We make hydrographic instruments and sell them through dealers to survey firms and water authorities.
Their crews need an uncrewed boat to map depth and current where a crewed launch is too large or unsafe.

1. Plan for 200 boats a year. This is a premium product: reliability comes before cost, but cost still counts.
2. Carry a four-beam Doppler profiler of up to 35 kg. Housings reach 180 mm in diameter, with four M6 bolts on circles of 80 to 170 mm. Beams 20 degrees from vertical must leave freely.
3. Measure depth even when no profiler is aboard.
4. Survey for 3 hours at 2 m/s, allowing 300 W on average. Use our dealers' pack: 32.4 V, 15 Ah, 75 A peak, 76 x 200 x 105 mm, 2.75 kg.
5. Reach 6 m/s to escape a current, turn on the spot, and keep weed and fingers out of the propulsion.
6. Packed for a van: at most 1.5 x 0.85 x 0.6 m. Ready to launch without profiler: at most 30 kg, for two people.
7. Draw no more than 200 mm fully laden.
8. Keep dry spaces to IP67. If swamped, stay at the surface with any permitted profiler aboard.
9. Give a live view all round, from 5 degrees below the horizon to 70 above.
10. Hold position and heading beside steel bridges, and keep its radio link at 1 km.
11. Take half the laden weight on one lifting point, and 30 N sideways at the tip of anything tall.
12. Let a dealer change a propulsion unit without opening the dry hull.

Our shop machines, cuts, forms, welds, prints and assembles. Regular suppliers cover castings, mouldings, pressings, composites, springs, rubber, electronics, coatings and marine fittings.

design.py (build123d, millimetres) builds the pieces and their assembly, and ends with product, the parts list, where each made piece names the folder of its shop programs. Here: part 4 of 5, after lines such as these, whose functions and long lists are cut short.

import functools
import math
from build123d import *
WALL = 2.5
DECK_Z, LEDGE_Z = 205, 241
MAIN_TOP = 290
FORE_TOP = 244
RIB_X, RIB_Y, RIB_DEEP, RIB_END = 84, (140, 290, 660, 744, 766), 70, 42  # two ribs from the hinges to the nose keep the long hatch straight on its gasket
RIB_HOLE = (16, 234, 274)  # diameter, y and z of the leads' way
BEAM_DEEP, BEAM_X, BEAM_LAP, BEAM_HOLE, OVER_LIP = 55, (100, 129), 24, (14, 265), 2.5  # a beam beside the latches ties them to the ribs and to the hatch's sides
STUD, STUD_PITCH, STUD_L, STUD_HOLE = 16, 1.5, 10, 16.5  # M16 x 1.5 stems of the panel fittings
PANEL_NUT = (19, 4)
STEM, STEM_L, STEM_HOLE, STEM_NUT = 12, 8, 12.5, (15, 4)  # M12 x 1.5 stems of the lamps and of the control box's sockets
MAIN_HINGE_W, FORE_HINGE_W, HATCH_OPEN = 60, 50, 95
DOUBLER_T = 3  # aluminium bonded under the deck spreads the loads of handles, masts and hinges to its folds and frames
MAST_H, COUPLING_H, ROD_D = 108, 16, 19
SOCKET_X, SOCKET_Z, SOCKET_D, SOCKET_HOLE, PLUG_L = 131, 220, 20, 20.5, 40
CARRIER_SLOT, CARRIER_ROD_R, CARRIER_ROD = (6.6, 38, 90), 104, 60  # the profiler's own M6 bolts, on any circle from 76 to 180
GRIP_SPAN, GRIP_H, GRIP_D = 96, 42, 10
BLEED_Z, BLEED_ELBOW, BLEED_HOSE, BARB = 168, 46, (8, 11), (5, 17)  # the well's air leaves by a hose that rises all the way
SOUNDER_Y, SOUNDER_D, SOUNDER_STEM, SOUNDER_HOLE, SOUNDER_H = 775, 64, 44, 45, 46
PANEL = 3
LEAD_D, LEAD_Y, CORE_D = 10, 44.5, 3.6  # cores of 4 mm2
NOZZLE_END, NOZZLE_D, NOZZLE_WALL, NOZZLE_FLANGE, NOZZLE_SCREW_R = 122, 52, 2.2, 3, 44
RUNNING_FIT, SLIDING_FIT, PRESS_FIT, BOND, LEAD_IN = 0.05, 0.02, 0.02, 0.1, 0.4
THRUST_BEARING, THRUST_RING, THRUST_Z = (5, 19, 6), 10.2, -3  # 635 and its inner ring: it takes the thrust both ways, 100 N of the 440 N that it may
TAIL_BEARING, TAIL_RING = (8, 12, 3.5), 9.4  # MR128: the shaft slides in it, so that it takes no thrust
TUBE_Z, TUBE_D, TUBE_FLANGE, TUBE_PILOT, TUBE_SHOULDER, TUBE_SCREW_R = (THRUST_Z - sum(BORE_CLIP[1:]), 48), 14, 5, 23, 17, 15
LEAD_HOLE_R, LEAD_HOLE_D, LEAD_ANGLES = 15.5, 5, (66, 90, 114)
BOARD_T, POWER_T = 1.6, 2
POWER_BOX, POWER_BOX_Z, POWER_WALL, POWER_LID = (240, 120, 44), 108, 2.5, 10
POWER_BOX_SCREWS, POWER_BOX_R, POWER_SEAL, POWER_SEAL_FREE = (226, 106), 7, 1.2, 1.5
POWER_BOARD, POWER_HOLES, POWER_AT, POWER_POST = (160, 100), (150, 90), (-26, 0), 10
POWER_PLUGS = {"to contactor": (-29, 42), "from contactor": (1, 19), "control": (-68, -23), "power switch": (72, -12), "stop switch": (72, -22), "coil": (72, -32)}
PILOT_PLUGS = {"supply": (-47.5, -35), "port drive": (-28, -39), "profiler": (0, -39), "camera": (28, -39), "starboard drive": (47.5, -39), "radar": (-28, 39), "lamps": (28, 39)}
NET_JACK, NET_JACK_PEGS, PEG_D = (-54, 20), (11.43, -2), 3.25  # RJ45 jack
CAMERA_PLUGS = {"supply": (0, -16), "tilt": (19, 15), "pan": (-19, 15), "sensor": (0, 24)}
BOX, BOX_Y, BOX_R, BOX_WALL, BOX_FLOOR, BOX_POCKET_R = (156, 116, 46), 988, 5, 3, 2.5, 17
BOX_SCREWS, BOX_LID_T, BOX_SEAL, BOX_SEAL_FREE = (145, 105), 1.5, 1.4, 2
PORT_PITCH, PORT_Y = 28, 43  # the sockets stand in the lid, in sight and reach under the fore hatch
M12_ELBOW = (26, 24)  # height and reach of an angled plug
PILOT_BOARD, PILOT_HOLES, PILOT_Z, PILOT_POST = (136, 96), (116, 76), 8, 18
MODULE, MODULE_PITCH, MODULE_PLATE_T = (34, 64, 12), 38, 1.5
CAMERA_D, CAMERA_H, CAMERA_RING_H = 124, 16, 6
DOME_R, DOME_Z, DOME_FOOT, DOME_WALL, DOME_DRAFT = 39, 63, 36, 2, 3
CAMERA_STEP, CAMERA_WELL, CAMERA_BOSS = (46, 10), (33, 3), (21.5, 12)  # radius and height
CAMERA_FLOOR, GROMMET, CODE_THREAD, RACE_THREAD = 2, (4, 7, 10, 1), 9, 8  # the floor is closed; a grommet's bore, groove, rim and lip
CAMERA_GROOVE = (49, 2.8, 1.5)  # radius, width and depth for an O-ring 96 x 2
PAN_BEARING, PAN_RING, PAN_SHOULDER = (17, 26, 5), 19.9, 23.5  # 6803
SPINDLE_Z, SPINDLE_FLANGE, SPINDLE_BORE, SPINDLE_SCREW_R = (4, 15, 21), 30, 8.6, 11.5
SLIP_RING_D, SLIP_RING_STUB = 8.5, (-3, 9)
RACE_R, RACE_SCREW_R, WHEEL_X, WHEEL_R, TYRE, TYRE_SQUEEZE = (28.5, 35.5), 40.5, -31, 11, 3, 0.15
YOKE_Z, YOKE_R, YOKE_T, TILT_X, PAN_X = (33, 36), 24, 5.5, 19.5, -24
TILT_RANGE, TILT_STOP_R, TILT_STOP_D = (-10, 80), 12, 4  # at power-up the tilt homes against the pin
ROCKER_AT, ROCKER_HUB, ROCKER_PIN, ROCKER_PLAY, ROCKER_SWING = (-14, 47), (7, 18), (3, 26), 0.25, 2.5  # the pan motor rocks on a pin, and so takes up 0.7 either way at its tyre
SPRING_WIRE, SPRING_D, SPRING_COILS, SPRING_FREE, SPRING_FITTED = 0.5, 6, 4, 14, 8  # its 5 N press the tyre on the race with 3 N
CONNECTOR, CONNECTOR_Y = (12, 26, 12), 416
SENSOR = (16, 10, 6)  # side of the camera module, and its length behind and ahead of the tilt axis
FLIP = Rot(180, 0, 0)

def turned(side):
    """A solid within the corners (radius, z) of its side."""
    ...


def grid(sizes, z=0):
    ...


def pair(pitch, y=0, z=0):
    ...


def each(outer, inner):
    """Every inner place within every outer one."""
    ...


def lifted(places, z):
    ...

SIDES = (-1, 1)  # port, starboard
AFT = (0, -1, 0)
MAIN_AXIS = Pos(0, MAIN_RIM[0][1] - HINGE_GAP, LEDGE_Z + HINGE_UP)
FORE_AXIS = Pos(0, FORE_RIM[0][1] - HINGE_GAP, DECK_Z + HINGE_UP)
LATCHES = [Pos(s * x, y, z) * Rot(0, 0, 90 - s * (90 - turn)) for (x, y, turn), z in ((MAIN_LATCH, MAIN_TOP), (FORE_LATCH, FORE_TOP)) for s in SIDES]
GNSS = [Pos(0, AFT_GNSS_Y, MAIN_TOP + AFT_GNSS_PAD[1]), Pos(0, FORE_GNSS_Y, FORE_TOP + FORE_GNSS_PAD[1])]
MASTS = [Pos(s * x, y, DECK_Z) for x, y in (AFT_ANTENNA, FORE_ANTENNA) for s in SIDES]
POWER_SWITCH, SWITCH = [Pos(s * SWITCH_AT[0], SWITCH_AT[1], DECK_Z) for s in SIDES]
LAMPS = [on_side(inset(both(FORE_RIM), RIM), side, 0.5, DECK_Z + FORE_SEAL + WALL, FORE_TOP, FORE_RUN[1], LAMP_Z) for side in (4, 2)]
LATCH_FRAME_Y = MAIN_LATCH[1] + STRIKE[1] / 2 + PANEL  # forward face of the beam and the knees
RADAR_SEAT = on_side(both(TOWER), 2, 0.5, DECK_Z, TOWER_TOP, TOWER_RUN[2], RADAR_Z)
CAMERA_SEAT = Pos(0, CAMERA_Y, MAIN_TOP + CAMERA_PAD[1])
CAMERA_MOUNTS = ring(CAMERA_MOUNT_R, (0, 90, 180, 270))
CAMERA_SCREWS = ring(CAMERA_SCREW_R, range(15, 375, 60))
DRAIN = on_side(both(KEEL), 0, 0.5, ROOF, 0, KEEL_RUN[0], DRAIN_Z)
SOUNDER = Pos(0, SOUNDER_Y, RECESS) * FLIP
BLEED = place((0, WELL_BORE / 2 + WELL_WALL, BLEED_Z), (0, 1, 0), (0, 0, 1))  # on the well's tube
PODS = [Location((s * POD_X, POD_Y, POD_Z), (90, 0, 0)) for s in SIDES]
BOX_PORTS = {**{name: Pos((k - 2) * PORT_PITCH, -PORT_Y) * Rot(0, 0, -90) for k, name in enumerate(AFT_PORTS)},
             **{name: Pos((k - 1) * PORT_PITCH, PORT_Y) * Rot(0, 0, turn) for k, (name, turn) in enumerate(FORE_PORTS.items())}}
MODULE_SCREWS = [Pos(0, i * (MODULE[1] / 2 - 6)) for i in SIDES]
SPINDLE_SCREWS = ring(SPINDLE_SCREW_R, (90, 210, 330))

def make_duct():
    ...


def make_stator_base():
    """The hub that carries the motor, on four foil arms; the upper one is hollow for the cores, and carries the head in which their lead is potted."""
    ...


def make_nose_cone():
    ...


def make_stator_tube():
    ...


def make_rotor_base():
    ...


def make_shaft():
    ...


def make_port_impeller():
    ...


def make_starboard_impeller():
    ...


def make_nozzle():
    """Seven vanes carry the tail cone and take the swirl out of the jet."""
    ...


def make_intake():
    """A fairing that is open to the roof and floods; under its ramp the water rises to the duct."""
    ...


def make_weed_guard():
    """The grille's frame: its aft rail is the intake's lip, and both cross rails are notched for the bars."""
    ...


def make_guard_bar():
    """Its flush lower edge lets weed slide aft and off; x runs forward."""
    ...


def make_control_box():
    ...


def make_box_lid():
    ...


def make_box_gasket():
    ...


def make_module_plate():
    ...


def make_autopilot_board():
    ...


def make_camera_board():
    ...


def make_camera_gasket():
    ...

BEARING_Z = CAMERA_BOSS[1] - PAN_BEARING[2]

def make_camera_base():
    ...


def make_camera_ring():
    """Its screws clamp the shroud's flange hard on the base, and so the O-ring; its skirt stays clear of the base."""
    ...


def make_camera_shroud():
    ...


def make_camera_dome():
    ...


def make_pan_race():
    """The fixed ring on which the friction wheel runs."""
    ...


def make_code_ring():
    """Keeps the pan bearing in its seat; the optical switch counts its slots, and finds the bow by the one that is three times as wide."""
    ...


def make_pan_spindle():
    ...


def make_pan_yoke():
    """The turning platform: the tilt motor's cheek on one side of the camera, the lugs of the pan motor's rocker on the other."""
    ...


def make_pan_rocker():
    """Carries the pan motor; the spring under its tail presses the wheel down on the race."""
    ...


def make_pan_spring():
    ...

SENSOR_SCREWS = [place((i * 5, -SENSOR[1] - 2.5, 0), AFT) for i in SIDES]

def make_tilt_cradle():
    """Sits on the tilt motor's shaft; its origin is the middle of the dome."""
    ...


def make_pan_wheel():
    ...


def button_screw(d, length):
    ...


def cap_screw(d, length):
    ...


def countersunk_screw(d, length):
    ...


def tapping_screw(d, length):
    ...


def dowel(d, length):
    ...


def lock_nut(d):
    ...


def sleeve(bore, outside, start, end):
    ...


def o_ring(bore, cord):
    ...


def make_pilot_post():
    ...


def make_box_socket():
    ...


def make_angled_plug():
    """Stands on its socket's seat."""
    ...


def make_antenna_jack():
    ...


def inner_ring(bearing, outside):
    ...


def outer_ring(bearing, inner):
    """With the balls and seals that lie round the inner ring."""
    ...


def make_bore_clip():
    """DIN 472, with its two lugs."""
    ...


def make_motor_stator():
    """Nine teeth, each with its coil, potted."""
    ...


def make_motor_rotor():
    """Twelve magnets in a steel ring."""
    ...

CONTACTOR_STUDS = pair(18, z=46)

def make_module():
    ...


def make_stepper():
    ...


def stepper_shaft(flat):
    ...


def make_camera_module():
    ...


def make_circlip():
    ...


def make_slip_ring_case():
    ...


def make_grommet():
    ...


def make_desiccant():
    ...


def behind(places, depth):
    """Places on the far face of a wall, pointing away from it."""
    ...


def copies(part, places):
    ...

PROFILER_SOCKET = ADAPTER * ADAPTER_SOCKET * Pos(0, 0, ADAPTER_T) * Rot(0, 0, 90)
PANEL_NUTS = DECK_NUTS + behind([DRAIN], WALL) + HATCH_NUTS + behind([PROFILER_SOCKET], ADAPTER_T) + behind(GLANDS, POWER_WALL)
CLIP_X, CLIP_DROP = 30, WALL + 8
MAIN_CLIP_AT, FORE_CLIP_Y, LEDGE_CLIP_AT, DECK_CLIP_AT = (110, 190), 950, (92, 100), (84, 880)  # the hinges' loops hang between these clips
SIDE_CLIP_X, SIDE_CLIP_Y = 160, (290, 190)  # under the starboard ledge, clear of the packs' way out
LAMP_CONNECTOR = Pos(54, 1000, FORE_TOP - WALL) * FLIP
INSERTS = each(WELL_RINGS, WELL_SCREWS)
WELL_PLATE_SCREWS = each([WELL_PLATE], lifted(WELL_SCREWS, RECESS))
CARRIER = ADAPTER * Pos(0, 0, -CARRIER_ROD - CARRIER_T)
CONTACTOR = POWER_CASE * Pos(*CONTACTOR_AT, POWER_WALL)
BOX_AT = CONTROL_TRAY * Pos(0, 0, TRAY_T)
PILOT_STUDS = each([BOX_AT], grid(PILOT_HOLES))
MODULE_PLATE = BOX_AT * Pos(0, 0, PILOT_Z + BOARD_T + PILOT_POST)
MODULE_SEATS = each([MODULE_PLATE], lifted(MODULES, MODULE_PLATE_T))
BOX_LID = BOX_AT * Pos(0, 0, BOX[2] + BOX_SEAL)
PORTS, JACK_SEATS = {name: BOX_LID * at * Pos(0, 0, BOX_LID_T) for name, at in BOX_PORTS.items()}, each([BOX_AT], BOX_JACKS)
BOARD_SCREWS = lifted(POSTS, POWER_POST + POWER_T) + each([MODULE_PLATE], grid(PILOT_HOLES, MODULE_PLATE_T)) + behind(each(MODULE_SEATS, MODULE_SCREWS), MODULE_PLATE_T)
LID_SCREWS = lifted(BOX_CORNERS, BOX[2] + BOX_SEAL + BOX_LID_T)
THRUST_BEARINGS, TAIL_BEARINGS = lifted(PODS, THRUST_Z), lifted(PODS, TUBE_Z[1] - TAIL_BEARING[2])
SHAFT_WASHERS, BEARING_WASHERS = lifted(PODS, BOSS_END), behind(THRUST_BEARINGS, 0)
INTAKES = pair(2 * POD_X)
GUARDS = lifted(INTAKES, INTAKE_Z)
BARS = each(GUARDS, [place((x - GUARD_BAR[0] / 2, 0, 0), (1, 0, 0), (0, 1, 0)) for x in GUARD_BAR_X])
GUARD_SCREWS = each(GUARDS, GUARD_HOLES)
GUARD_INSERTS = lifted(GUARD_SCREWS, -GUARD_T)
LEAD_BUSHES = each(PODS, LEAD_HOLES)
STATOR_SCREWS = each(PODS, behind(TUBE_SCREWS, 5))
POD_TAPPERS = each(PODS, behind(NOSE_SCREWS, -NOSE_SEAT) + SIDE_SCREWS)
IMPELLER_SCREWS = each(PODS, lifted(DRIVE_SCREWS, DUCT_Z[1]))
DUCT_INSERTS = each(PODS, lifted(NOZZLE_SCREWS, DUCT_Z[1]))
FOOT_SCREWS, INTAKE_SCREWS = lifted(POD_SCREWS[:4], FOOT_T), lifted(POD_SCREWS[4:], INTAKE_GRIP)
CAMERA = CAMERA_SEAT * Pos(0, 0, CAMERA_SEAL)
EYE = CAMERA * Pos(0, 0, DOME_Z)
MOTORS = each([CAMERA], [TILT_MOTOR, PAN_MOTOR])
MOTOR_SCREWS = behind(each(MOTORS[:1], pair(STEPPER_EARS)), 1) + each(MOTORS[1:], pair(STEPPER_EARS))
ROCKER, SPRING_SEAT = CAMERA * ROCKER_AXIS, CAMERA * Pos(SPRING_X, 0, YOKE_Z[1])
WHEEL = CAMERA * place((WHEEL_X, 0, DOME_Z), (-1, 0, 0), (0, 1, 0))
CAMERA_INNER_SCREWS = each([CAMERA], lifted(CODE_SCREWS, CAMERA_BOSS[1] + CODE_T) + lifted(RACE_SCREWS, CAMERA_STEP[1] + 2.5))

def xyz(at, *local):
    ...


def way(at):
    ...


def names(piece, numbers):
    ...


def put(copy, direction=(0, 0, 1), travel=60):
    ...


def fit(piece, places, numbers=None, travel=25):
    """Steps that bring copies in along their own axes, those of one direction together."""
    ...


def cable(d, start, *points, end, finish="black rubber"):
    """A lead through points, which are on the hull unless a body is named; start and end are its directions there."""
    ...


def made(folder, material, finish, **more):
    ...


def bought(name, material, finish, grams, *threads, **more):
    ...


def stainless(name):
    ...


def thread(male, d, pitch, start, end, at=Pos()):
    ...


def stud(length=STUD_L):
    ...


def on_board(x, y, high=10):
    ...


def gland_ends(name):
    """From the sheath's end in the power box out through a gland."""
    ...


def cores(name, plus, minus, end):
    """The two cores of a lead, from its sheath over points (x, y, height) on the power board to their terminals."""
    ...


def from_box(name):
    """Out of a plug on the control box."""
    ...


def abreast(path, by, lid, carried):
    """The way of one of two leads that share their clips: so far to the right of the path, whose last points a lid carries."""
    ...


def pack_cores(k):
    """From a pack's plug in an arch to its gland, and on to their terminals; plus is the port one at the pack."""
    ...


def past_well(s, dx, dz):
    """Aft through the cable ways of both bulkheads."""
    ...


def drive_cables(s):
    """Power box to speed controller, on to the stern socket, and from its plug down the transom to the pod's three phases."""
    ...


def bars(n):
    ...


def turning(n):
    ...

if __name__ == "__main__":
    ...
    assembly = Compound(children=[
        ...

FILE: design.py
        BOX_AT * make_control_box(),  # Control box-1
        BOX_AT * Pos(0, 0, BOX[2]) * make_box_gasket(),  # Box gasket-1
        BOX_LID * make_box_lid(),  # Box lid-1
        *copies(sleeve(3, 4.2, 0, PILOT_Z), PILOT_STUDS),  # Clinch standoff
        BOX_AT * Pos(0, 0, PILOT_Z) * make_autopilot_board(),  # Autopilot board-1
        *copies(make_pilot_post(), lifted(PILOT_STUDS, PILOT_Z + BOARD_T)),  # Module post
        MODULE_PLATE * make_module_plate(),  # Module plate-1
        MODULE_SEATS[0] * make_module(),  # Radio module-1
        MODULE_SEATS[1] * make_module(),  # Sounder module-1
        MODULE_SEATS[2] * make_module(),  # Satellite receiver-1
        *copies(button_screw(3, 6), BOARD_SCREWS),  # Board screw
        *copies(button_screw(3, 8), LID_SCREWS),  # Box screw
        PORTS["profiler"] * make_box_socket(),  # Box socket-1
        *copies(make_angled_plug(), [PORTS["profiler"], PROFILER_SOCKET]),  # Angled plug
        PORTS["supply"] * make_box_socket(),  # Supply socket-1
        PORTS["supply"] * make_angled_plug(),  # Supply plug-1
        *copies(make_box_socket(), [PORTS["port drive"], PORTS["starboard drive"]]),  # Drive socket
        *copies(make_angled_plug(), [PORTS["port drive"], PORTS["starboard drive"]]),  # Drive plug
        PORTS["camera"] * make_box_socket(),  # Video socket-1
        PORTS["camera"] * make_angled_plug(),  # Video plug-1
        PORTS["radar"] * make_box_socket(),  # Bus socket-1
        PORTS["radar"] * make_angled_plug(),  # Bus plug-1
        PORTS["sounder"] * make_box_socket(),  # Echo socket-1
        PORTS["sounder"] * make_angled_plug(),  # Echo plug-1
        PORTS["lamps"] * make_box_socket(),  # Branch socket-1
        PORTS["lamps"] * make_angled_plug(),  # Branch plug-1
        *copies(make_antenna_jack(), JACK_SEATS),  # Antenna jack
        *copies(make_duct(), PODS),  # Duct
        *copies(sleeve(3, 4, -4, 0), DUCT_INSERTS),  # Duct insert
        *copies(make_stator_base(), PODS),  # Stator base
        *copies(make_nose_cone(), PODS),  # Nose cone
        *copies(make_stator_tube(), PODS),  # Stator tube
        *copies(cap_screw(3, 10), STATOR_SCREWS),  # Stator screw
        *copies(outer_ring(THRUST_BEARING, THRUST_RING), THRUST_BEARINGS),  # Thrust bearing outer ring
        *copies(inner_ring(THRUST_BEARING, THRUST_RING), THRUST_BEARINGS),  # Thrust bearing inner ring
        *copies(make_bore_clip(), THRUST_BEARINGS),  # Bore clip
        *copies(outer_ring(TAIL_BEARING, TAIL_RING), TAIL_BEARINGS),  # Tail bearing outer ring
        *copies(inner_ring(TAIL_BEARING, TAIL_RING), TAIL_BEARINGS),  # Tail bearing inner ring
        *copies(sleeve(CORE_D + 0.4, LEAD_HOLE_D - BOND, 0, TUBE_FLANGE), LEAD_BUSHES),  # Lead bush
        *copies(make_motor_stator(), PODS),  # Motor stator
        *copies(make_motor_rotor(), PODS),  # Motor rotor
        *copies(make_rotor_base(), PODS),  # Rotor base
        *copies(make_shaft(), PODS),  # Shaft
        PODS[0] * make_port_impeller(),  # Port impeller-1
        PODS[1] * make_starboard_impeller(),  # Starboard impeller-1
        *copies(cap_screw(3, 12), IMPELLER_SCREWS),  # Impeller screw
        *copies(sleeve(5.3, 15, 0, 1), SHAFT_WASHERS),  # Shaft washer
        *copies(lock_nut(5), lifted(SHAFT_WASHERS, 1)),  # Shaft nut
        *copies(sleeve(4.3, 9, 0, 0.8), BEARING_WASHERS),  # Bearing washer
        *copies(lock_nut(4), lifted(BEARING_WASHERS, 0.8)),  # Bearing nut
        *copies(make_nozzle(), PODS),  # Nozzle
        *copies(cap_screw(3, 8), lifted(DUCT_INSERTS, NOZZLE_FLANGE)),  # Nozzle screw
        *copies(make_intake(), INTAKES),  # Intake
        *copies(sleeve(3, 4, -4, 0), GUARD_INSERTS),  # Guard insert
        *copies(make_weed_guard(), GUARDS),  # Weed guard
        *copies(make_guard_bar(), BARS),  # Guard bar
        *copies(tapping_screw(2.9, 13), POD_TAPPERS),  # Pod tapping screw
        *copies(countersunk_screw(4, 14), FOOT_SCREWS),  # Pod screw
        *copies(button_screw(4, 16), INTAKE_SCREWS),  # Intake screw
        *copies(countersunk_screw(3, 8), GUARD_SCREWS),  # Guard screw
        CAMERA_SEAT * make_camera_gasket(),  # Camera gasket-1
        CAMERA * make_camera_base(),  # Camera base-1
        *copies(button_screw(4, 12), behind(each([CAMERA_SEAT], CAMERA_MOUNTS), WALL)),  # Camera screw
        CAMERA * Pos(0, 0, CAMERA_H - CAMERA_GROOVE[2] + 1) * o_ring(96, 2),  # Camera seal-1
        CAMERA * make_camera_shroud(),  # Camera shroud-1
        CAMERA * make_camera_dome(),  # Camera dome-1
        CAMERA * make_camera_ring(),  # Camera ring-1
        *copies(countersunk_screw(3, 12), each([CAMERA], lifted(CAMERA_SCREWS, CAMERA_H + CAMERA_RING_H))),  # Ring screw
        CAMERA * make_pan_race(),  # Pan race-1
        CAMERA * Pos(0, 0, CAMERA_BOSS[1]) * make_code_ring(),  # Code ring-1
        *copies(button_screw(3, 8), CAMERA_INNER_SCREWS),  # Race screw
        CAMERA * Pos(0, 0, BEARING_Z) * outer_ring(PAN_BEARING, PAN_RING),  # Pan bearing outer ring-1
        CAMERA * Pos(0, 0, BEARING_Z) * inner_ring(PAN_BEARING, PAN_RING),  # Pan bearing inner ring-1
        CAMERA * make_pan_spindle(),  # Pan spindle-1
        CAMERA * make_slip_ring_case(),  # Slip ring case-1
        CAMERA * turned([(GROMMET[0] / 2, z) for z in SLIP_RING_STUB]),  # Slip ring stub-1
        CAMERA * make_grommet(),  # Camera grommet-1
        CAMERA * Pos(0, RACE_SCREW_R - 0.5, CAMERA_STEP[1] + 2.5) * make_desiccant(),  # Desiccant-1
        CAMERA * Pos(0, 0, BEARING_Z) * make_circlip(),  # Circlip-1
        CAMERA * Pos(0, 0, SPINDLE_Z[2]) * make_camera_board(),  # Camera board-1
        CAMERA * make_pan_yoke(),  # Pan yoke-1
        *copies(cap_screw(3, 20), each([CAMERA], lifted(SPINDLE_SCREWS, YOKE_Z[1]))),  # Yoke screw
        MOTORS[0] * make_stepper(),  # Tilt motor-1
        MOTORS[0] * stepper_shaft(True),  # Tilt motor shaft-1
        MOTORS[1] * make_stepper(),  # Pan motor-1
        MOTORS[1] * stepper_shaft(False),  # Pan motor shaft-1
        *copies(tapping_screw(2.2, 6.5), MOTOR_SCREWS),  # Motor screw
        CAMERA * make_pan_rocker(),  # Pan rocker-1
        ROCKER * Pos(0, 0, -ROCKER_PIN[1] / 2) * dowel(*ROCKER_PIN),  # Rocker pin-1
        SPRING_SEAT * make_pan_spring(),  # Pan spring-1
        WHEEL * make_pan_wheel(),  # Pan wheel-1
        WHEEL * o_ring(2 * (WHEEL_R - TYRE), TYRE),  # Pan tyre-1
        EYE * make_tilt_cradle(),  # Tilt cradle-1
        EYE * make_camera_module(),  # Camera module-1
        *copies(cap_screw(2, 6), each([EYE], SENSOR_SCREWS)),  # Camera module screw
    ])

    YELLOW, BLACK, RUBBER, PALE = "#ffd000 plastic", "black plastic", "black rubber", "light grey plastic"
    ALLOY, SHEET, STEEL, ANODISED = "aluminium 6061-T6", "aluminium 5052-H32", "stainless steel 316", "aluminium"
    MAIN_HINGE, FORE_HINGE = "torque hinge 60 wide, cranked, with stop, 4 N m, for M4", "torque hinge 50 wide, cranked, with stop, 0.8 N m, for M4"
    LATCH, MAST = "quarter-turn cam latch M16 with wing knob, detent and adjustable grip, IP67", "antenna base M16 with locking knuckle and coaxial coupling, IP67"
    MOTOR = "frameless brushless outer-rotor motor 33 x 32, 9 teeth, 12 magnets, potted for flooding, sensorless, 32 V 800 W, 7200 rpm, 1.06 N m"
    PLUG = "sealed 3-pole cable plug, keyed, 60 A, IP68"
    TILT, PAN = (f"geared stepper motor 15 x 15, gearbox 50 to 1, 5 V 0.3 A, 20 mN m, {shaft} shaft 3" for shaft in ("D", "round"))
    THRUST, TAIL = (f"ball bearing {size}, stainless with ceramic balls, sealed" for size in ("635 2RS, 5 x 19 x 6", "MR128 2RS, 8 x 12 x 3.5"))
    PAN_BALLS, SLIP_RING = "ball bearing 6803 ZZ, 17 x 26 x 5, stainless, shielded", "capsule slip ring 8.5 x 17, 8 ways, 1 A, for HD video"
    ENCLOSURE, DECK_SWITCH, M12 = "polycarbonate enclosure 240 x 120 x 55, IP67, drilled to order", "latching push switch M16 with boot, 48 V 3 A, IP67", "circular connector M12 A, 8 pins, 30 V, 2 A, IP68"
    # No lead of the control box fits another's socket, but for those of the two drives; only the supply's socket has pins.
    CODINGS = {"Supply": "A, 8 pins, male at the panel, 30 V, 2 A", "Drive": "B, 5 pins, 60 V, 4 A", "Video": "A, 12 pins, 30 V, 1.5 A", "Bus": "A, 5 pins, 60 V, 4 A",
               "Echo": "K, 4 pins and screen, 630 V, 12 A", "Branch": "T, 4 pins, 63 V, 12 A"}
    coded = lambda part: [copy for kind in CODINGS for copy in names(f"{kind} {part}", (1, 2) if kind == "Drive" else [1])]
    ABOVE, BELOW, FORE = (0, 0, 1), (0, 0, -1), (0, 1, 0)
    LATCH_NAMES = ["main port latch", "main starboard latch", "fore port latch", "fore starboard latch"]
    on_main, on_fore, on_pan = (lambda *p: ("main hatch", p)), (lambda *p: ("fore hatch", p)), (lambda *p: ("camera pan", xyz(CAMERA, *p)))
    camera_plug = lambda name, dx=0: on_pan(CAMERA_PLUGS[name][0] + dx, CAMERA_PLUGS[name][1], SPINDLE_Z[2] + BOARD_T + 4)
    jack = lambda n: [xyz(JACK_SEATS[n], 0, 0, 10), xyz(JACK_SEATS[n], 0, 0, 22)]
    tail = lambda at, depth=STUD_L: xyz(at, 0, 0, -depth)
    inward = lambda at: way(at * FLIP)
    PAN_RATIO = (WHEEL_R - TYRE_SQUEEZE) / -WHEEL_X
    MAIN_CLIP, FORE_CLIP, LEDGE_CLIP, SIDE_CLIP, DECK_CLIP = (z - CLIP_DROP for z in (MAIN_TOP, FORE_TOP, LEDGE_Z - DOUBLER_T, LEDGE_Z, DECK_Z))
    # Two leads cross each hinge in a loop: 270 between its clips where the open main hatch draws them 180 apart round the coaming, and 240 where the fore hatch draws them 115 apart.
    # The main one hangs aft of the packs and rises outboard of them, so that they lift straight out.
    main_loop = lambda by: abreast([
        (147, 368, 168), (156, 330, 214), *[(SIDE_CLIP_X, y + dy, SIDE_CLIP) for y in SIDE_CLIP_Y for dy in (5, -5)], (152, 136, 229), (126, 106, 228),
        *[(LEDGE_CLIP_AT[0] + dx, LEDGE_CLIP_AT[1], LEDGE_CLIP) for dx in (5, -5)], (64, 95, 221), (44, 91, 209), (30, 97, 202), (24, 111, 197), (30, 125, 194), (44, 131, 194), (76, 130, 202),
        (100, 133, 222), (109, 143, 247), (110, 162, 271), *[(MAIN_CLIP_AT[0], MAIN_CLIP_AT[1] + dy, MAIN_CLIP) for dy in (-5, 5)], (106, 218, 277),
        *[(RIB_X + dx, RIB_HOLE[1] - dx / 3, RIB_HOLE[2]) for dx in (5, -5)]], by, "main hatch", 7)
    fore_loop = lambda by: abreast([
        (110, 912, 188), (104, 887, 193), *[(DECK_CLIP_AT[0] + dx, DECK_CLIP_AT[1], DECK_CLIP) for dx in (5, -5)], (0, 878, 196), (-15, 884, 197), (-22, 900, 198), (-15, 916, 200), (0, 922, 202), (34, 923, 208), (55, 930, 223),
        *[(2 * CLIP_X, FORE_CLIP_Y + dy, FORE_CLIP) for dy in (-4, 4)]], by, "fore hatch", 3)
    at_branch = lambda across, end: on_fore(*xyz(LAMP_CONNECTOR, across, -end * CONNECTOR[1] / 2, CONNECTOR[2] / 2))

    product = {
        "name": "Uncrewed hydrographic survey boat",
        "yearly": 200,
        "pieces": {
            "Hull": made("hull", "ASA", YELLOW),
            "Deck": made("deck", "ASA", YELLOW),
            "Main hatch": made("main_hatch", "ASA", YELLOW),
            "Fore hatch": made("fore_hatch", "ASA", YELLOW),
            "Main gasket": made("main_gasket", "foam", RUBBER),
            "Fore gasket": made("fore_gasket", "foam", RUBBER),
            "Hatch rib": made("hatch_rib", "ABS", PALE),
            "Hatch beam": made("hatch_beam", "ABS", PALE),
            "Latch knee": made("latch_knee", "ABS", PALE),
            "Latch strike": made("latch_strike", "PA12", BLACK),
            "Hinge plate": made("hinge_plate", SHEET, ANODISED),
            **{f"{where} doubler": made(f"{where.lower()}_doubler", SHEET, ANODISED) for where in ("Wing", "Waist", "Bow", "Stern", "Ledge", "Hatch")},
            "Aft bulkhead": made("aft_bulkhead", "ABS", PALE),
            "Fore bulkhead": made("fore_bulkhead", "ABS", PALE),
            "Stringer": made("stringer", "ABS", PALE),
            "Aft keelson": made("aft_keelson", "ABS", PALE),
            "Fore keelson": made("fore_keelson", "ABS", PALE),
            "Wing float": made("wing_float", "foam", "white foam"),
            "Bow float": made("bow_float", "foam", "white foam"),
            "Bilge float": made("bilge_float", "foam", "white foam"),
            "Sponson float": made("sponson_float", "foam", "white foam"),
            "Stern float": made("stern_float", "foam", "white foam"),
            "Bearer": made("bearer", ALLOY, ANODISED),
            "Well tube": made("well_tube", "ABS", PALE),
            "Well ring": made("well_ring", "ABS", PALE),
            "Well plate": made("well_plate", "ASA", YELLOW),
            "Well gasket": made("well_gasket", "foam", RUBBER),
            "Profiler adapter": made("profiler_adapter", SHEET, ANODISED),
            "Profiler carrier": made("profiler_carrier", SHEET, ANODISED),
            "Drive bed": made("drive_bed", ALLOY, ANODISED),
            "Battery tray": made("battery_tray", SHEET, ANODISED),
            "Control tray": made("control_tray", SHEET, ANODISED),
            "Control box": made("control_box", ALLOY, "black anodised aluminium"),
            "Box gasket": made("box_gasket", "foam", RUBBER),
            "Box lid": made("box_lid", SHEET, "black anodised aluminium"),
            "Module plate": made("module_plate", SHEET, ANODISED),
            "Power board": made("power_board", "FR4", "green"),
            "Autopilot board": made("autopilot_board", "FR4", "green"),
            "Camera board": made("camera_board", "FR4", "green"),
            "Duct": made("duct", "PA6-GF30", BLACK),
            "Stator base": made("stator_base", "PA12", BLACK),
            "Nose cone": made("nose_cone", "PA12", BLACK),
            "Nozzle": made("nozzle", "PA6-GF30", BLACK),
            "Port impeller": made("port_impeller", "PA6-GF30", "dark grey plastic"),
            "Starboard impeller": made("starboard_impeller", "PA6-GF30", "dark grey plastic"),
            "Stator tube": made("stator_tube", ALLOY, ANODISED),
            "Rotor base": made("rotor_base", ALLOY, ANODISED),
            "Shaft": made("shaft", STEEL, "stainless steel"),
            "Intake": made("intake", "ASA", BLACK),
            "Weed guard": made("weed_guard", STEEL, "stainless steel"),
            "Guard bar": made("guard_bar", STEEL, "stainless steel"),
            "Camera gasket": made("camera_gasket", "foam", RUBBER),
            "Camera base": made("camera_base", "acetal (POM)", BLACK),
            "Camera ring": made("camera_ring", "PA12", BLACK),
            "Camera shroud": made("camera_shroud", "PA12", "white paint"),
            "Camera dome": made("camera_dome", "PC", "#1c2026 plastic"),  # smoked
            "Pan race": made("pan_race", "PA12", BLACK),

            "Code ring": made("code_ring", STEEL, "stainless steel"),
            "Pan spindle": made("pan_spindle", ALLOY, ANODISED),
            "Pan yoke": made("pan_yoke", "PA12", BLACK),
            "Pan rocker": made("pan_rocker", "PA12", BLACK),
            "Pan spring": made("pan_spring", "stainless steel 304", "stainless steel"),
            "Tilt cradle": made("tilt_cradle", "PA12", BLACK),
            "Pan wheel": made("pan_wheel", "brass C360", "brass"),
            "Fender": bought("edge trim, rubber channel 12 x 12 for 5 mm, by the metre", "rubber EPDM", RUBBER, 330),
            "Main hinge base": bought(MAIN_HINGE, "PA6-GF30", BLACK, 26),
            "Main hinge leaf": bought(MAIN_HINGE, "PA6-GF30", BLACK, 24),
            "Fore hinge base": bought(FORE_HINGE, "PA6-GF30", BLACK, 20),
            "Fore hinge leaf": bought(FORE_HINGE, "PA6-GF30", BLACK, 19),
            "Latch body": bought(LATCH, "PA6-GF30", BLACK, 4, stud(14)),
            "Latch knob": bought(LATCH, "PA6-GF30", BLACK, 9),
            "Latch cam": bought(LATCH, STEEL, "stainless steel", 7),
            "Side handle": bought("strap handle, rubber on a steel core, 156 centres, 1000 N", "TPU on spring steel", BLACK, 75),
            "Stern handle": bought("raised strap handle, rubber on a steel core, 156 centres, 1000 N", "TPU on spring steel", BLACK, 72),
            "Bow handle": bought("strap handle, rubber on a steel core, 104 centres, 1000 N", "TPU on spring steel", BLACK, 78),
            "Antenna foot": bought(MAST, "PA6-GF30", BLACK, 55, stud()),
            "Antenna coupling": bought(MAST, "brass, nickel plated", "nickel", 20, thread(False, 12, 1, COUPLING_H, 4)),
            "Short antenna": bought("glass-tube rod antenna 200, 2.4 GHz, for the handheld's link", "glass fibre", "#4a4f5c plastic", 45, thread(True, 12, 1, 0, -10)),
            "Long antenna": bought("glass-tube rod antenna 300, for data radio and cellular", "glass fibre", "#4a4f5c plastic", 60, thread(True, 12, 1, 0, -10)),
            "Whip antenna": bought("UHF whip antenna 330 on an M16 stem, for position corrections", "TPU on brass", BLACK, 60, stud()),
            "Satellite antenna": bought("GNSS antenna 64, multi-band, on an M16 stem, IP67", "ASA", "white plastic", 85, stud()),
            "Radar": bought("obstacle radar 77 GHz, 0.2 to 40 m, 12 V 2 W, IP67", "PBT-GF30", PALE, 35, stud(8)),
            "Motor switch": bought(DECK_SWITCH, "PA6", BLACK, 14, stud()),
            "Power switch": bought(DECK_SWITCH, "PA6", BLACK, 14, stud()),
            "Vent": bought("membrane vent M16, IP68", "PA6", BLACK, 4, stud()),
            "Port lamp": bought("two-colour LED lamp M12, red and white, 12 V 1 W, IP68", "PC", "red plastic", 6, thread(True, STEM, STUD_PITCH, 0, -STEM_L)),
            "Starboard lamp": bought("two-colour LED lamp M12, green and white, 12 V 1 W, IP68", "PC", "green plastic", 6, thread(True, STEM, STUD_PITCH, 0, -STEM_L)),
            "Drain plug": bought("drain socket M16 with plug and O-ring", "PA6", BLACK, 6, stud()),
            "Panel nut": bought("panel nut M16 x 1.5, 19 across flats", "brass, nickel plated", "nickel", 3.5, thread(False, STUD, STUD_PITCH, 0, PANEL_NUT[1])),
            "Motor socket": bought("sealed 3-pole panel socket M20, keyed, 60 A, IP68", "PA6-GF30", BLACK, 28, thread(True, SOCKET_D, 1.5, 0, -14), thread(True, 18, 1, 3, 12)),
            "Socket nut": bought("panel nut M20 x 1.5, 24 across flats", "brass, nickel plated", "nickel", 6, thread(False, SOCKET_D, 1.5, 0, 4)),
            "Stem nut": bought("panel nut M12 x 1.5, 15 across flats", "brass, nickel plated", "nickel", 2.7, thread(False, STEM, STUD_PITCH, 0, STEM_NUT[1])),
            "Motor plug ring": bought(PLUG, "brass, nickel plated", "nickel", 22, thread(False, 18, 1, 3, 12)),
            "Motor plug": bought(PLUG, "PA6", BLACK, 12),
            "Cable clip": bought("self-adhesive cable clip 20 x 20", "PA6", "white plastic", 1),
            "Camera connector": bought("keyed wire-to-wire connector pair, 5 poles, on a self-adhesive base", "PA6", BLACK, 4),
            "Branch connector": bought("keyed one-to-two wire connector, 4 poles, on a self-adhesive base", "PA6", BLACK, 4),
            "Insert": {"bought": "INSERT M4x6"},
            "Duct insert": {"bought": "INSERT M3x4"},
            "Guard insert": {"bought": "INSERT M3x4"},
            "Shaft washer": bought("large washer ISO7093 M5, 15 x 1", STEEL, "stainless steel", 1.2),
            "Clinch nut": stainless("CLINCH M4"),
            "Thumb screw": bought("knurled thumb screw M4 x 10, with collar", STEEL, "stainless steel", 8, thread(True, 4, 0.7, 0, -10)),
            "Carrier rod": bought("hexagon standoff M4 x 60, female-female, 7 across flats", STEEL, "stainless steel", 15, thread(False, 4, 0.7, 0, 12), thread(False, 4, 0.7, CARRIER_ROD, CARRIER_ROD - 12)),  # a second set, 30 long, goes in the box for long housings
            "Adapter grip": bought("bow handle 10, 96 centres, tapped M4", "aluminium", ANODISED, 34, *[thread(False, 4, 0.7, 0, 10, at) for at in pair(GRIP_SPAN)]),
            "Profiler socket": bought(f"{M12}, bulkhead feed-through M16, with cap", "brass, nickel plated", "nickel", 30, stud(12), thread(True, 12, 1, 4, 12)),
            "Bleed spigot": bought("hose spigot 8 for solvent welding", "ABS", PALE, 1),
            "Skin fitting": bought("skin fitting M16 with hose tail 8", "PA6", BLACK, 4, stud()),
            "Bleed hose": bought("PVC hose 8 x 11, by the metre", "PVC", "clear", 5, flexible=True, tube=BLEED_HOSE[1]),
            "Hose clip": bought("single-ear hose clip 11", STEEL, "stainless steel", 1.5),
            "Sounder": bought("echo sounder transducer 200 and 25 kHz, flush, through-hull, with temperature sensor", "potted ceramic", BLACK, 190, thread(True, SOUNDER_STEM, 2, 0, -24)),
            "Sounder nut": bought("hull nut M44 x 2, 55 across flats", "PA6-GF30", BLACK, 12, thread(False, SOUNDER_STEM, 2, 0, 8)),
            "Speed controller": bought("reversible brushless speed controller, potted, 18 to 50 V, 60 A, with adjustable current limit", "aluminium and epoxy", "blue anodised aluminium", 95),
            "Battery": bought("lithium-ion battery pack 32.4 V 15 Ah, 75 A peak, with protection board, thermistor, fuse, reverse blocking and keyed 90 A plug", "cells in an ABS case", "dark grey plastic", 2750),
            "Battery strap": bought("polyester webbing strap 25 with cam buckle", "fabric", "black fabric", 22),
            "Pack stop": bought("spacer sleeve 4.3 x 8 x 15, aluminium", "aluminium", ANODISED, 1.5),
            "Board post": bought("brass board post 10 long, tapped through M3, 5.5 across flats", "brass", "brass", 1.6, thread(False, 3, 0.5, 0, POWER_POST)),
            "Module post": bought("hexagon standoff M3 x 18, male-female, 5.5 across flats, brass", "brass", "brass", 3.8, thread(True, 3, 0.5, 0, -6), thread(False, 3, 0.5, PILOT_POST, PILOT_POST - 8)),
            "Clinch standoff": {"bought": "STANDOFF M3x8"},
            "Contactor": bought("sealed DC contactor 100 A, coil 12 V 0.3 A", "PA6-GF30", BLACK, 130),
            "Power box": bought(f"base of a {ENCLOSURE}", "PC", PALE, 176, *[thread(False, 4, 0.7, 0, -12, at) for at in grid(POWER_BOX_SCREWS, POWER_BOX[2])]),
            "Power box lid": bought(f"lid of a {ENCLOSURE}", "PC", PALE, 102),
            "Power box seal": bought(f"seal of a {ENCLOSURE}", "silicone", RUBBER, 3),
            "Power gland": bought("cable gland M16 x 1.5, cable 5 to 10 mm, nylon, IP68", "PA6", BLACK, 6, stud()),
            "Pack gland": bought("cable gland M20 x 1.5 with a seal for two cables of 6 mm, nylon, IP68", "PA6", BLACK, 10, thread(True, SOCKET_D, 1.5, 0, -STUD_L)),
            **{name: bought(unit, "aluminium", ANODISED, 45, *[thread(False, 3, 0.5, 0, 6, at) for at in MODULE_SCREWS]) for name, unit in (
                ("Radio module", "data radio, handheld's link and cellular modem with nano-SIM, 12 V 5 W"), ("Sounder module", "echo sounder transceiver 200 and 25 kHz, 12 V 3 W"),
                ("Satellite receiver", "dual-antenna GNSS receiver, 624 channels, with UHF radio, 5 V 3 W"))},
            **{name: bought(f"{unit}, panel, with leads", "PA6-GF30", BLACK, 6, thread(True, STEM, STUD_PITCH, 0, -STEM_L), thread(True, 12, 1, 4, 12))
               for name, unit in {"Box socket": M12, **{f"{kind} socket": f"circular connector M12 {coding}, IP68" for kind, coding in CODINGS.items()}}.items()},
            **{name: bought(f"{unit}, angled cable plug", "TPU and PA6", BLACK, 10, thread(False, 12, 1, 5, 12))
               for name, unit in {"Angled plug": M12, **{f"{kind} plug": f"circular connector M12 {coding}, IP68" for kind, coding in CODINGS.items()}}.items()},
            "Antenna jack": bought("SMA bulkhead jack 1/4-36, sealed", "brass, gold plated", "gold", 3, thread(True, 6.35, 0.706, 0, -5)),
            **{f"{name} bearing {ring} ring": bought(unit, "stainless steel 440C", "stainless steel", grams) for name, unit, masses in (("Thrust", THRUST, (6, 2.4)), ("Tail", TAIL, (0.6, 0.4)), ("Pan", PAN_BALLS, (4.6, 3)))
               for ring, grams in zip(("outer", "inner"), masses)},
            "Bore clip": bought("internal circlip DIN 472, 19 x 1", "stainless spring steel 301", "stainless steel", 0.8, flexible=True),
            "Lead bush": bought("insulating cable bush for a 5 mm hole, 5 long, nylon", "PA6", "white plastic", 0.04),
            "Slip ring case": bought(SLIP_RING, "ABS and gold contacts", BLACK, 2.5),
            "Slip ring stub": bought(SLIP_RING, "ABS and gold contacts", BLACK, 0.5),
            "Camera grommet": bought("rubber grommet for a 7 mm hole, bore 4", "rubber EPDM", RUBBER, 0.3),
            "Desiccant": bought("self-adhesive desiccant pad 24 x 7 x 5", "silica gel", "white plastic", 1),
            "Motor stator": bought(MOTOR, "electrical steel, copper and epoxy", "copper", 150),
            "Motor rotor": bought(MOTOR, "stainless steel 430 and potted magnets", "stainless steel", 108),
            "Camera seal": {"bought": "ORING 96x2", "material": "rubber EPDM"},
            "Pan tyre": {"bought": "ORING 16x3", "material": "silicone"},
            "Circlip": bought("external snap ring SW 17, without lugs, 1.2 thick", "stainless spring steel 301", "stainless steel", 0.8, flexible=True),
            "Rocker pin": bought("knurled pin for plastics 3 x 26, knurled to 3.2 over 3 at one end", "stainless steel 303", "stainless steel", 1.4),
            "Tilt motor": bought(TILT, "steel", "zinc steel", 12),
            "Tilt motor shaft": bought(TILT, "stainless steel 303", "stainless steel", 1.1),
            "Pan motor": bought(PAN, "steel", "zinc steel", 12),
            "Pan motor shaft": bought(PAN, "stainless steel 303", "stainless steel", 1.1),
            "Camera module": bought("HD camera module 16 x 16 with M12 lens, 5 V 1 W", "ABS and glass", BLACK, 9, *[thread(False, 2, 0.4, -2.5, -7.5, at) for at in SENSOR_SCREWS]),
            **{name: stainless(size) for name, size in {
                "Hinge screw": "ISO10642 M4x14", "Handle bolt": "ISO7380 M5x25", "Handle nut": "ISO7040 M5", "Well plate screw": "ISO10642 M4x12", "Adapter screw": "ISO7380 M4x10",
                "Carrier screw": "ISO7380 M4x16", "Tray screw": "ISO7380 M4x8", "Pack stop screw": "ISO7380 M4x25", "Contactor bolt": "ISO7380 M4x16", "Contactor nut": "ISO10511 M4", "Board screw": "ISO7380 M3x6",
                "Post screw": "ISO7380 M3x10", "Power lid screw": "ISO7380 M4x20", "Flange pin": "ISO2338 3x5", "Bed pin": "ISO2338 4x8",
                "Box screw": "ISO7380 M3x8", "Stator screw": "ISO4762 M3x10", "Impeller screw": "ISO4762 M3x12", "Bearing washer": "ISO7089 M4", "Bearing nut": "ISO10511 M4",
                "Shaft nut": "ISO7040 M5", "Nozzle screw": "ISO4762 M3x8", "Pod tapping screw": "TAPPING 2.9x13", "Pod screw": "ISO10642 M4x14", "Intake screw": "ISO7380 M4x16", "Guard screw": "ISO10642 M3x8",
                "Camera screw": "ISO7380 M4x12", "Ring screw": "ISO10642 M3x12", "Race screw": "ISO7380 M3x8", "Yoke screw": "ISO4762 M3x20", "Motor screw": "TAPPING 2.2x6.5",
                "Camera module screw": "ISO4762 M2x6"}.items()},
        },
        "bodies": {
            "hull": ["Hull-1"],
            "port rotor": ["Port impeller-1", *turning(1)],
            "starboard rotor": ["Starboard impeller-1", *turning(2)],
            "main hatch": ["Main hatch-1", "Hatch rib-1", "Hatch rib-2", "Hatch beam-1", "Camera connector-1", "Satellite antenna-1", "Camera gasket-1", "Camera base-1", "Camera seal-1", "Camera shroud-1", "Camera dome-1", "Camera ring-1", "Pan race-1", "Code ring-1",
                           "Pan bearing outer ring-1", "Slip ring stub-1", "Camera grommet-1", "Desiccant-1", *names("Main hinge leaf", (1, 2)), *names("Hatch doubler", (1, 2)), *names("Clinch nut", range(5, 9)),
                           *names("Hinge screw", range(9, 13)), *names("Latch body", (1, 2)),
                           *names("Panel nut", (11, 12, 13)), *names("Cable clip", (1, 2, 3)), *names("Camera screw", range(1, 5)), *names("Ring screw", range(1, 7)), *names("Race screw", range(1, 7))],
            "fore hatch": ["Fore hatch-1", "Satellite antenna-2", "Cable clip-4", "Branch connector-1", *names("Fore hinge leaf", (1, 2)), *names("Hinge plate", (3, 4)), *names("Hinge screw", range(13, 17)),
                           *names("Latch body", (3, 4)), *names("Panel nut", (14, 15, 16)), "Port lamp-1", "Starboard lamp-1", *names("Stem nut", (9, 10))],
            **{latch: [f"Latch knob-{n}", f"Latch cam-{n}"] for n, latch in enumerate(LATCH_NAMES, 1)},
            "camera pan": ["Pan yoke-1", "Pan spindle-1", "Slip ring case-1", "Pan bearing inner ring-1", "Circlip-1", "Camera board-1", "Tilt motor-1", "Rocker pin-1", "Pan spring-1",
                           *names("Yoke screw", (1, 2, 3)), *names("Motor screw", (1, 2))],
            "pan rocker": ["Pan rocker-1", "Pan motor-1", *names("Motor screw", (3, 4))],
            "camera tilt": ["Tilt cradle-1", "Tilt motor shaft-1", "Camera module-1", *names("Camera module screw", (1, 2))],
            "pan wheel": ["Pan wheel-1", "Pan tyre-1", "Pan motor shaft-1"],
        },
        # Glue, by what it joins; gaskets, clips and connectors are self-adhesive
        #   ABS and ASA to each other (well tube, its rings and spigot, hull, deck, frames, ribs): two-part methacrylate, which fuses them and fills the gap; the well is then leak-tested.
        #   Shells to metal, nylon, rubber and foam: elastic polyurethane. The dome in its shroud: solvent-free two-part polyurethane, which doesn't craze polycarbonate.
        #   Other plastic in round seats (lead bushes, slip ring, tilt cradle) and the potted stator: epoxy.
        #   Retaining compound only between metals: the magnet ring on its base, and the pan wheel on its shaft.
        # Handles, hinges, stems and all screws and pins through a shell, the power box or the profiler adapter are bedded in sealant; screws into metal in the pods are set in thread locker
        # The inserts are knurled and melted in, the rocker pin's knurl bites into its lug, the pan tyre is stretched into its groove, and the straps are drawn tight by their buckles: press, snap and tie
        # The grilles are TIG-welded, the bars at their tabs
        "joins": [
            *[[copy, "Hull-1", "glue"] for copy in ("Deck-1", "Well ring-1", "Aft bulkhead-1", "Fore bulkhead-1", "Aft keelson-1", "Bow float-1", "Stern float-1", *names("Bearer", range(1, 5)))],
            *[[copy, "Hull-1", "press"] for copy in names("Flange pin", (1, 2))],
            *[[f"{piece}-{n}", "Hull-1", "glue"] for piece in ("Bilge float", "Sponson float", "Fore keelson", "Stringer", "Latch knee", "Drive bed") for n in (1, 2)],
            *[[copy, "Deck-1", "glue"] for copy in ("Fender-1", "Main gasket-1", "Fore gasket-1", "Aft bulkhead-1", "Fore bulkhead-1", "Bow doubler-1", "Stern doubler-1", *names("Cable clip", (6, 7, 8)), *names("Latch strike", range(1, 5)))],
            *[[f"{piece}-{n}", "Deck-1", "glue"] for piece in ("Stringer", "Latch knee", "Hinge plate", "Wing doubler", "Waist doubler", "Ledge doubler") for n in (1, 2)],
            *[[copy, "Main hatch-1", "glue"] for copy in ("Camera connector-1", "Hatch beam-1", *names("Hatch rib", (1, 2)), *names("Hatch doubler", (1, 2)), *names("Cable clip", (1, 2, 3)))],
            *[[copy, "Fore hatch-1", "glue"] for copy in (*names("Hinge plate", (3, 4)), "Cable clip-4", "Branch connector-1")],
            *[[f"Insert-{k + 1}", f"Well ring-{k // 8 + 1}", "press"] for k in range(16)],
            *[[f"Duct insert-{k + 1}", f"Duct-{k // 4 + 1}", "press"] for k in range(8)],
            *[[f"Guard insert-{k + 1}", f"Intake-{k // 4 + 1}", "press"] for k in range(8)],
            *[[f"Bed pin-{k + 1}", f"Drive bed-{k // 2 + 1}", "press"] for k in range(4)],
            *[[f"Clinch nut-{k + 1}", plate, "press"] for k, plate in enumerate(names("Ledge doubler", (1, 1, 2, 2)) + names("Hatch doubler", (1, 1, 2, 2)) + ["Control tray-1"] * 4)],
            *[[f"Lead bush-{k + 1}", f"Stator tube-{k // 3 + 1}", "glue"] for k in range(6)],
            *[[copy, "Control box-1", "press"] for copy in names("Clinch standoff", range(1, 5))],
            *[[bar, f"Weed guard-{n}", "weld"] for n in (1, 2) for bar in bars(n)],
            *[[f"{a}-{n}", f"{b}-{n}", how] for n in (1, 2) for a, b, how in (
                ("Wing float", "Stringer", "glue"), ("Wing doubler", "Stringer", "glue"), ("Bilge float", "Fore keelson", "glue"), ("Latch knee", "Stringer", "glue"), ("Hatch rib", "Hatch doubler", "glue"),
                ("Motor stator", "Stator tube", "glue"), ("Motor rotor", "Rotor base", "glue"), ("Thrust bearing outer ring", "Stator tube", "press"), ("Bore clip", "Stator tube", "snap"),
                ("Tail bearing outer ring", "Stator tube", "press"), ("Rotor base", "Shaft", "press"), ("Battery strap", "Battery", "tie"), ("Battery strap", "Battery tray", "tie"))],
            *[link for n in (1, 2) for link in ([f"Hatch rib-{n}", "Hatch beam-1", "glue"], [f"Well ring-{n}", "Well tube-1", "glue"], [f"Hose clip-{n}", "Bleed hose-1", "crimp"])],
            ["Bleed spigot-1", "Well tube-1", "glue"], ["Bleed hose-1", "Bleed spigot-1", "press"], ["Bleed hose-1", "Skin fitting-1", "press"],
            ["Well gasket-1", "Well ring-2", "glue"], ["Camera dome-1", "Camera shroud-1", "glue"], ["Pan bearing outer ring-1", "Camera base-1", "press"],
            ["Pan bearing inner ring-1", "Pan spindle-1", "press"], ["Circlip-1", "Pan spindle-1", "snap"], ["Pan wheel-1", "Pan motor shaft-1", "glue"], ["Pan tyre-1", "Pan wheel-1", "snap"],
            ["Tilt cradle-1", "Tilt motor shaft-1", "glue"], ["Slip ring case-1", "Pan spindle-1", "glue"], ["Camera grommet-1", "Camera base-1", "snap"], ["Slip ring stub-1", "Camera grommet-1", "press"],
            ["Desiccant-1", "Pan race-1", "glue"], ["Rocker pin-1", "Pan yoke-1", "press"], ["Cable clip-5", "Ledge doubler-2", "glue"],
        ],
        "joints": [
            {"name": "port impeller", "type": "hinge", "on": "hull", "moves": "port rotor", "at": xyz(PODS[0]), "axis": [0, 1, 0]},
            {"name": "starboard impeller", "type": "hinge", "on": "hull", "moves": "starboard rotor", "at": xyz(PODS[1]), "axis": [0, -1, 0]},
            {"name": "main hatch", "type": "hinge", "on": "hull", "moves": "main hatch", "at": xyz(MAIN_AXIS), "axis": [1, 0, 0], "range": [0, HATCH_OPEN],
             "after": {latch: 90 for latch in LATCH_NAMES[:2]}, "holds_by": ["Main hinge base-1", "Main hinge leaf-1"]},
            {"name": "fore hatch", "type": "hinge", "on": "hull", "moves": "fore hatch", "at": xyz(FORE_AXIS), "axis": [1, 0, 0], "range": [0, HATCH_OPEN],
             "after": {latch: 90 for latch in LATCH_NAMES[2:]}, "holds_by": ["Fore hinge base-1", "Fore hinge leaf-1"]},
            *[{"name": latch, "type": "hinge", "on": "main hatch" if k < 2 else "fore hatch", "moves": latch, "at": xyz(LATCHES[k]), "axis": [0, 0, -SIDES[k % 2]], "range": [0, 90],
               "holds_by": [f"Latch body-{k + 1}", f"Latch knob-{k + 1}"]} for k, latch in enumerate(LATCH_NAMES)],
            # The slip ring lets the pan turn without end; the controller counts the code ring from its wide slot.
            {"name": "camera pan", "type": "hinge", "on": "main hatch", "moves": "camera pan", "at": xyz(EYE), "axis": [0, 0, 1]},
            {"name": "camera tilt", "type": "hinge", "on": "camera pan", "moves": "camera tilt", "at": xyz(EYE), "axis": [1, 0, 0], "range": list(TILT_RANGE)},
            {"name": "pan rocker", "type": "hinge", "on": "camera pan", "moves": "pan rocker", "at": xyz(ROCKER), "axis": [0, 1, 0], "range": [-ROCKER_SWING, ROCKER_SWING]},
            {"name": "pan wheel", "type": "hinge", "on": "pan rocker", "moves": "pan wheel", "at": xyz(WHEEL), "axis": [1, 0, 0]},
        ],
        "stops": [{"joint": f"{lid.lower()} hatch", "at": at, "between": between} for lid in ("Main", "Fore")
                  for at, between in ((0, [f"{lid} hatch-1", f"{lid} gasket-1"]), (HATCH_OPEN, [f"{lid} hinge leaf-1", f"{lid} hinge base-1"]))]
        + [{"joint": "camera tilt", "at": at, "between": ["Tilt cradle-1", "Pan yoke-1"]} for at in TILT_RANGE],
        "followers": [{"joint": "pan rocker", "between": ["Pan tyre-1", "Pan race-1"], "toward": -1}],
        "springs": [{"copy": "Pan spring-1", "from": ["camera pan", xyz(SPRING_SEAT)], "to": ["pan rocker", xyz(SPRING_SEAT, 0, 0, SPRING_FITTED)]}],
        "couples": [{"follows": "camera pan", "drive": "pan wheel", "ratio": PAN_RATIO, "between": ["Pan tyre-1", "Pan race-1"], "friction": True, "planet": True}],
        "drives": [
            *[{"joint": f"{side} impeller", "by": [f"Motor stator-{n}", f"Motor rotor-{n}"], "rated": 1.06, "peak": 1.06, "speed": 7200 * 6, "brake": False} for n, side in ((1, "port"), (2, "starboard"))],
            {"joint": "pan wheel", "by": ["Pan motor-1", "Pan motor shaft-1"], "rated": 0.015, "peak": 0.02, "speed": 170, "brake": False},
            {"joint": "camera tilt", "by": ["Tilt motor-1", "Tilt motor shaft-1"], "rated": 0.015, "peak": 0.02, "speed": 60, "brake": False},
        ],
        "tools": [{"on": "Profiler carrier-1", "at": xyz(CARRIER), "payload_kg": 35}, {"on": "Camera module-1", "at": xyz(EYE, 0, 18, 0), "payload_kg": 0}],
        "carries": [{"on": ["Profiler carrier-1"], "newtons": 350}],
        # Rails
        #   32.4 V: two packs of 15 Ah in parallel, 972 Wh, to the power board in its sealed box. They are cut off at 27 V.
        #   Motor rail: through the 100 A contactor and a fuse of 50 A and 58 V a side to each 60 A speed controller.
        #     A relay first charges the controllers through 39 ohms; the contactor closes a third of a second after the rail has reached 88% of the packs' voltage.
        #     800 W at a shaft is 976 W from the packs, at 82% for motor and controller: 30 A a side, and 36 A at 27 V; 74 A in all with the logic.
        #   Logic: through a fuse of 5 A and 58 V and the power switch on the port wing to three converters. With that switch off, nothing outside the power box is live but the packs' leads.
        #   12 V, 1.67 A: 1 A goes to the contactor's coil and the radio and sounder modules.
        #   12 V outside, 1.67 A, from a converter of its own: radar, lamps and profiler, each behind a self-resetting fuse, so that a flooded one stops neither drives nor link.
        #   5 V, 4 A: 1.7 A go to autopilot, receiver and camera. 3.3 V is made on the autopilot board.
        #   Only these three rails, three returns and two sense lines pass the control box's supply socket: 1.7 A a pole at most, and 1.4 A a return.
        # Drivers and inputs
        #   Pod motors: a speed controller each, three phases through the stern socket and down the transom; sensorless, no brake.
        #     Their command comes from the autopilot board by the lead along each side, and falls to neutral when it stops.
        #   Stop: the switch on the starboard wing feeds both coils; it drops contactor and relay and leaves the logic alive. The autopilot reads the motor rail itself, and so sees a welded contact.
        #   Pan and tilt steppers: a TB6612 each on the camera board; the optical switch on that board counts the code ring.
        #   Camera: one lead with 5 V, commands and video to a connector under the hatch, and on through the slip ring in the spindle.
        #   Radar and profiler: a lead each to a socket of the control box, and from there to a plug with a TVS array on the autopilot board. Lamps: one lead over the fore hinge, and a branch to each.
        #   Sounder: a screened lead through its own 630 V socket straight to the transceiver; only the depth, as serial data, reaches the autopilot board.
        #   Six antennas: coaxial leads to the jacks of the control box, and on to the radio module and the receiver.
        # Leads of packs and contactor have cores of 10 mm2 in silicone, those of speed controllers and motors 4 mm2; the camera's five wires are drawn as one round cable
        "cables": [
            *drive_cables(-1), *drive_cables(1),
            *pack_cores(0), *pack_cores(1),
            *cores("port drive", (2, (-50, 5, 17), (30, 7, 17)), (-2, (-50, 0, 17), (44, -1, 17)), (1, 0.4, 0)),
            *cores("starboard drive", (2, (100, 32, 13), (74, 39, 12)), (-2, (100, 25, 12)), (-1, 0.4, 0)),
            *[cable(6, (1, 0, 0), on_board(*POWER_PLUGS[name], 9), *[on_board(*p) for p in route], xyz(CONTACTOR * at, 0, 0, -1), end=(1, 0, -2), finish="red rubber")
              for name, at, route in (("to contactor", CONTACTOR_STUDS[1], [(-8, 42, 8.5), (36, 40, 24), (80, 32, 31), (112, 6, 31)]), ("from contactor", CONTACTOR_STUDS[0], [(40, 19, 25), (82, 10, 31)]))],
            cable(3, (1, 0, 0), on_board(*POWER_PLUGS["coil"]), xyz(CONTACTOR, -15, -12, 20), end=(1, 0, 0.5)),
            cable(5, ABOVE, on_board(*POWER_PLUGS["power switch"]), on_board(78, 12, 21), on_board(85, 32, 20), *gland_ends("power switch"), (40, 392, 208), (-80, 402, 208), (-130, 399, 203), (-166, 392, 186), (-186, 394, 160), (-204, 403, 158),
                  tail(POWER_SWITCH, 26), end=ABOVE),
            cable(5, (1, 0, 0.6), on_board(*POWER_PLUGS["stop switch"]), on_board(88, -2, 17), on_board(104, 26, 20), *gland_ends("stop switch"), (110, 381, 214), (156, 386, 196), (184, 392, 162), (203, 402, 157), tail(SWITCH, 26), end=ABOVE),
            cable(6, AFT, from_box("supply"), (-62, 876, 174), (-84, 815, 150), *past_well(-1, -10, 4), (-136, 370, 176), (-126, 366, 204), (-105, 374, 208), *gland_ends("control")[::-1], on_board(-69, 14, 8),
                  on_board(*POWER_PLUGS["control"]), end=BELOW),
            cable(5, AFT, from_box("profiler"), (0, 850, 185), (0, 790, 198), (0, 740, 217), xyz(PROFILER_SOCKET, M12_ELBOW[1], 0, M12_ELBOW[0]), end=AFT),
            cable(6, AFT, from_box("sounder"), *[xyz(BOX_LID, PORT_PITCH / 2, y, BOX_LID_T + M12_ELBOW[0]) for y in (-25, -65)], (12, 860, 156), (5, 805, 116), (0, 779, 80), tail(SOUNDER, SOUNDER_H), end=BELOW),
            cable(5, AFT, from_box("camera"), (32, 876, 177), (56, 810, 152), *past_well(1, -10, 4), *main_loop(2.3), on_main(44, 256, MAIN_CLIP - 2),
                  on_main(CLIP_X, 284, MAIN_CLIP), on_main(CLIP_X, CONNECTOR_Y - CONNECTOR[1] / 2, MAIN_CLIP), end=FORE),
            cable(3, FORE, on_main(CLIP_X, CONNECTOR_Y + CONNECTOR[1] / 2, MAIN_CLIP), on_main(14, 458, MAIN_CLIP - 11), on_main(1, LATCH_FRAME_Y - PANEL / 2, BEAM_HOLE[1] + 2), on_main(*xyz(CAMERA, 0, 0, -12)),
                  on_main(*xyz(CAMERA, 0, 0, SLIP_RING_STUB[0])), end=ABOVE),
            cable(2, ABOVE, on_pan(0, 0, SPINDLE_Z[2]), on_pan(0, -6, SPINDLE_Z[2] + 7.5), camera_plug("supply"), end=AFT),
            cable(4, (1, 0, 0), from_box("lamps"), (84, 1014, 184), (103, 962, 186), *fore_loop(2.2), on_fore(58, 972, FORE_CLIP + 1), at_branch(0, -1), end=FORE),
            *[cable(3, FORE, at_branch(3 * s, 1), *[on_fore(*p) for p in route], on_fore(*tail(at, 26)), on_fore(*tail(at, STEM_L)), end=way(at))
              for s, at, route in zip(SIDES, LAMPS, ([(38, 1027, 233), (-40, 1024, 230)], [(61, 1023, 233)]))],
            cable(4, FORE, from_box("radar"), (-16, 1082, 187), (-3, 1104, 197), (0, 1115, 228), tail(RADAR_SEAT, 8), end=way(RADAR_SEAT)),
            cable(4, (-1, 0, 0), *jack(0), (-122, 930, 150), (-140, 800, 156), *past_well(-1, 10, 4), (-190, 290, 160), (-203, 150, 160), tail(MASTS[0]), end=ABOVE),
            cable(4, (-1, 0, 0), *jack(1), (-126, 950, 166), (-100, 830, 168), (-30, 804, 176), (60, 790, 176), (138, 768, 170), *past_well(1, 10, 4), (190, 290, 160), (203, 150, 160), tail(MASTS[1]), end=ABOVE),
            *[cable(4, (s, 0, 0), *jack(n), (s * 126, 982, 132), (s * 148, 925, 134), (s * 163, 880, 162), tail(MASTS[k]), end=ABOVE) for n, s, k in ((2, -1, 2), (5, 1, 3))],
            cable(3, (1, 0, 0), *jack(3), (122, 930, 150), (134, 800, 156), *past_well(1, 0, 9), *main_loop(-2.3), on_main(48, 232, MAIN_CLIP - 9), on_main(14, 215, MAIN_CLIP - 12), on_main(*tail(GNSS[0])), end=ABOVE),
            cable(3, (1, 0, 0), *jack(4), (114, 968, 166), *fore_loop(-2.2), on_fore(44, 972, FORE_CLIP - 12), on_fore(14, 979, FORE_CLIP - 16), on_fore(*tail(GNSS[1])), end=ABOVE),
            *[cable(3, BELOW, tail(PORTS[name], STEM_L), xyz(BOX_AT, (x + BOX_PORTS[name].position.X) / 2, math.copysign(PORT_Y + 3, y), 29), xyz(BOX_AT, x, y, PILOT_Z + BOARD_T + 7), end=(0, -y / PORT_Y, -1), finish="grey plastic")
              for name, (x, y) in PILOT_PLUGS.items()],
            cable(3, BELOW, tail(PORTS["sounder"], STEM_L), xyz(MODULE_SEATS[1], 0, MODULE[1] / 2, 2), end=AFT),
            *[cable(2, inward(at), tail(at, 5), tail(at, BOX[0] / 2 - MODULE_PITCH - MODULE[0] / 2), end=inward(at)) for at in JACK_SEATS],
            cable(1.5, AFT, *[xyz(BOX_AT, *p) for p in ((NET_JACK[0], 7, 16), (NET_JACK[0], -8, 16), (-46, -17, 18), (-MODULE_PITCH, -13, 23))], xyz(MODULE_SEATS[0], 0, -12, 0), end=ABOVE, finish="grey plastic"),  # flat Ethernet lead
            *[cable(4, BELOW, xyz(at), xyz(at, 0, 0, -12), end=BELOW, finish="grey plastic") for at in MODULE_SEATS],
            *[cable(1.4, ABOVE, camera_plug(name, i), on_pan(s * 20.5 + i, 16.5, 35), on_pan(s * 20 + i, 17, 44), on_pan(x + i, 13, DOME_Z - 10), on_pan(x + i, 5.3, DOME_Z - 5.3), end=(0, -1, 1))  # a pair for each winding
              for name, s, x in (("tilt", 1, TILT_X + 3.5), ("pan", -1, PAN_X + 10)) for i in SIDES],
            cable(2, ABOVE, camera_plug("sensor"), on_pan(2, 20, 38), on_pan(4, 6, 43), ("camera tilt", xyz(EYE, 4, -2, -SENSOR[0] / 2)), end=ABOVE),
        ],
        # Packs, profiler mount and the control box's plugs go in last, through the open hatches, and so do the cams; here all stand before the deck is bonded
        "order": [
            put("Hull-1"), put(names("Flange pin", (1, 2))),
            put("Drain plug-1", way(DRAIN), 30), *fit("Panel nut", PANEL_NUTS, [10]),
            {"group": "well", "steps": [put("Well tube-1"), put("Well ring-1", BELOW), put("Well ring-2"), *fit("Insert", INSERTS), put("Bleed spigot-1", way(BLEED))]}, put("@well", travel=200),
            put("Well plate-1", BELOW), *fit("Well plate screw", WELL_PLATE_SCREWS),  # they clock the well while its glue is wet
            *[step for n in (1, 2) for step in ({"group": f"bed {n}", "steps": [put(f"Drive bed-{n}"), put(names("Bed pin", (2 * n - 1, 2 * n)), BELOW)]}, put(f"@bed {n}", travel=110))],
            put([*names("Stringer", (1, 2)), *names("Sponson float", (1, 2))], travel=160), put([*names("Wing float", (1, 2)), "Bow float-1", "Stern float-1"], travel=110),
            # The bearers are screwed to their trays first, and bonded with them.
            {"group": "pack rack", "steps": [put(names("Bearer", (1, 2))), put(names("Battery tray", (1, 2))), put(names("Pack stop", range(1, 5))), put(names("Pack stop screw", range(1, 5)))]},
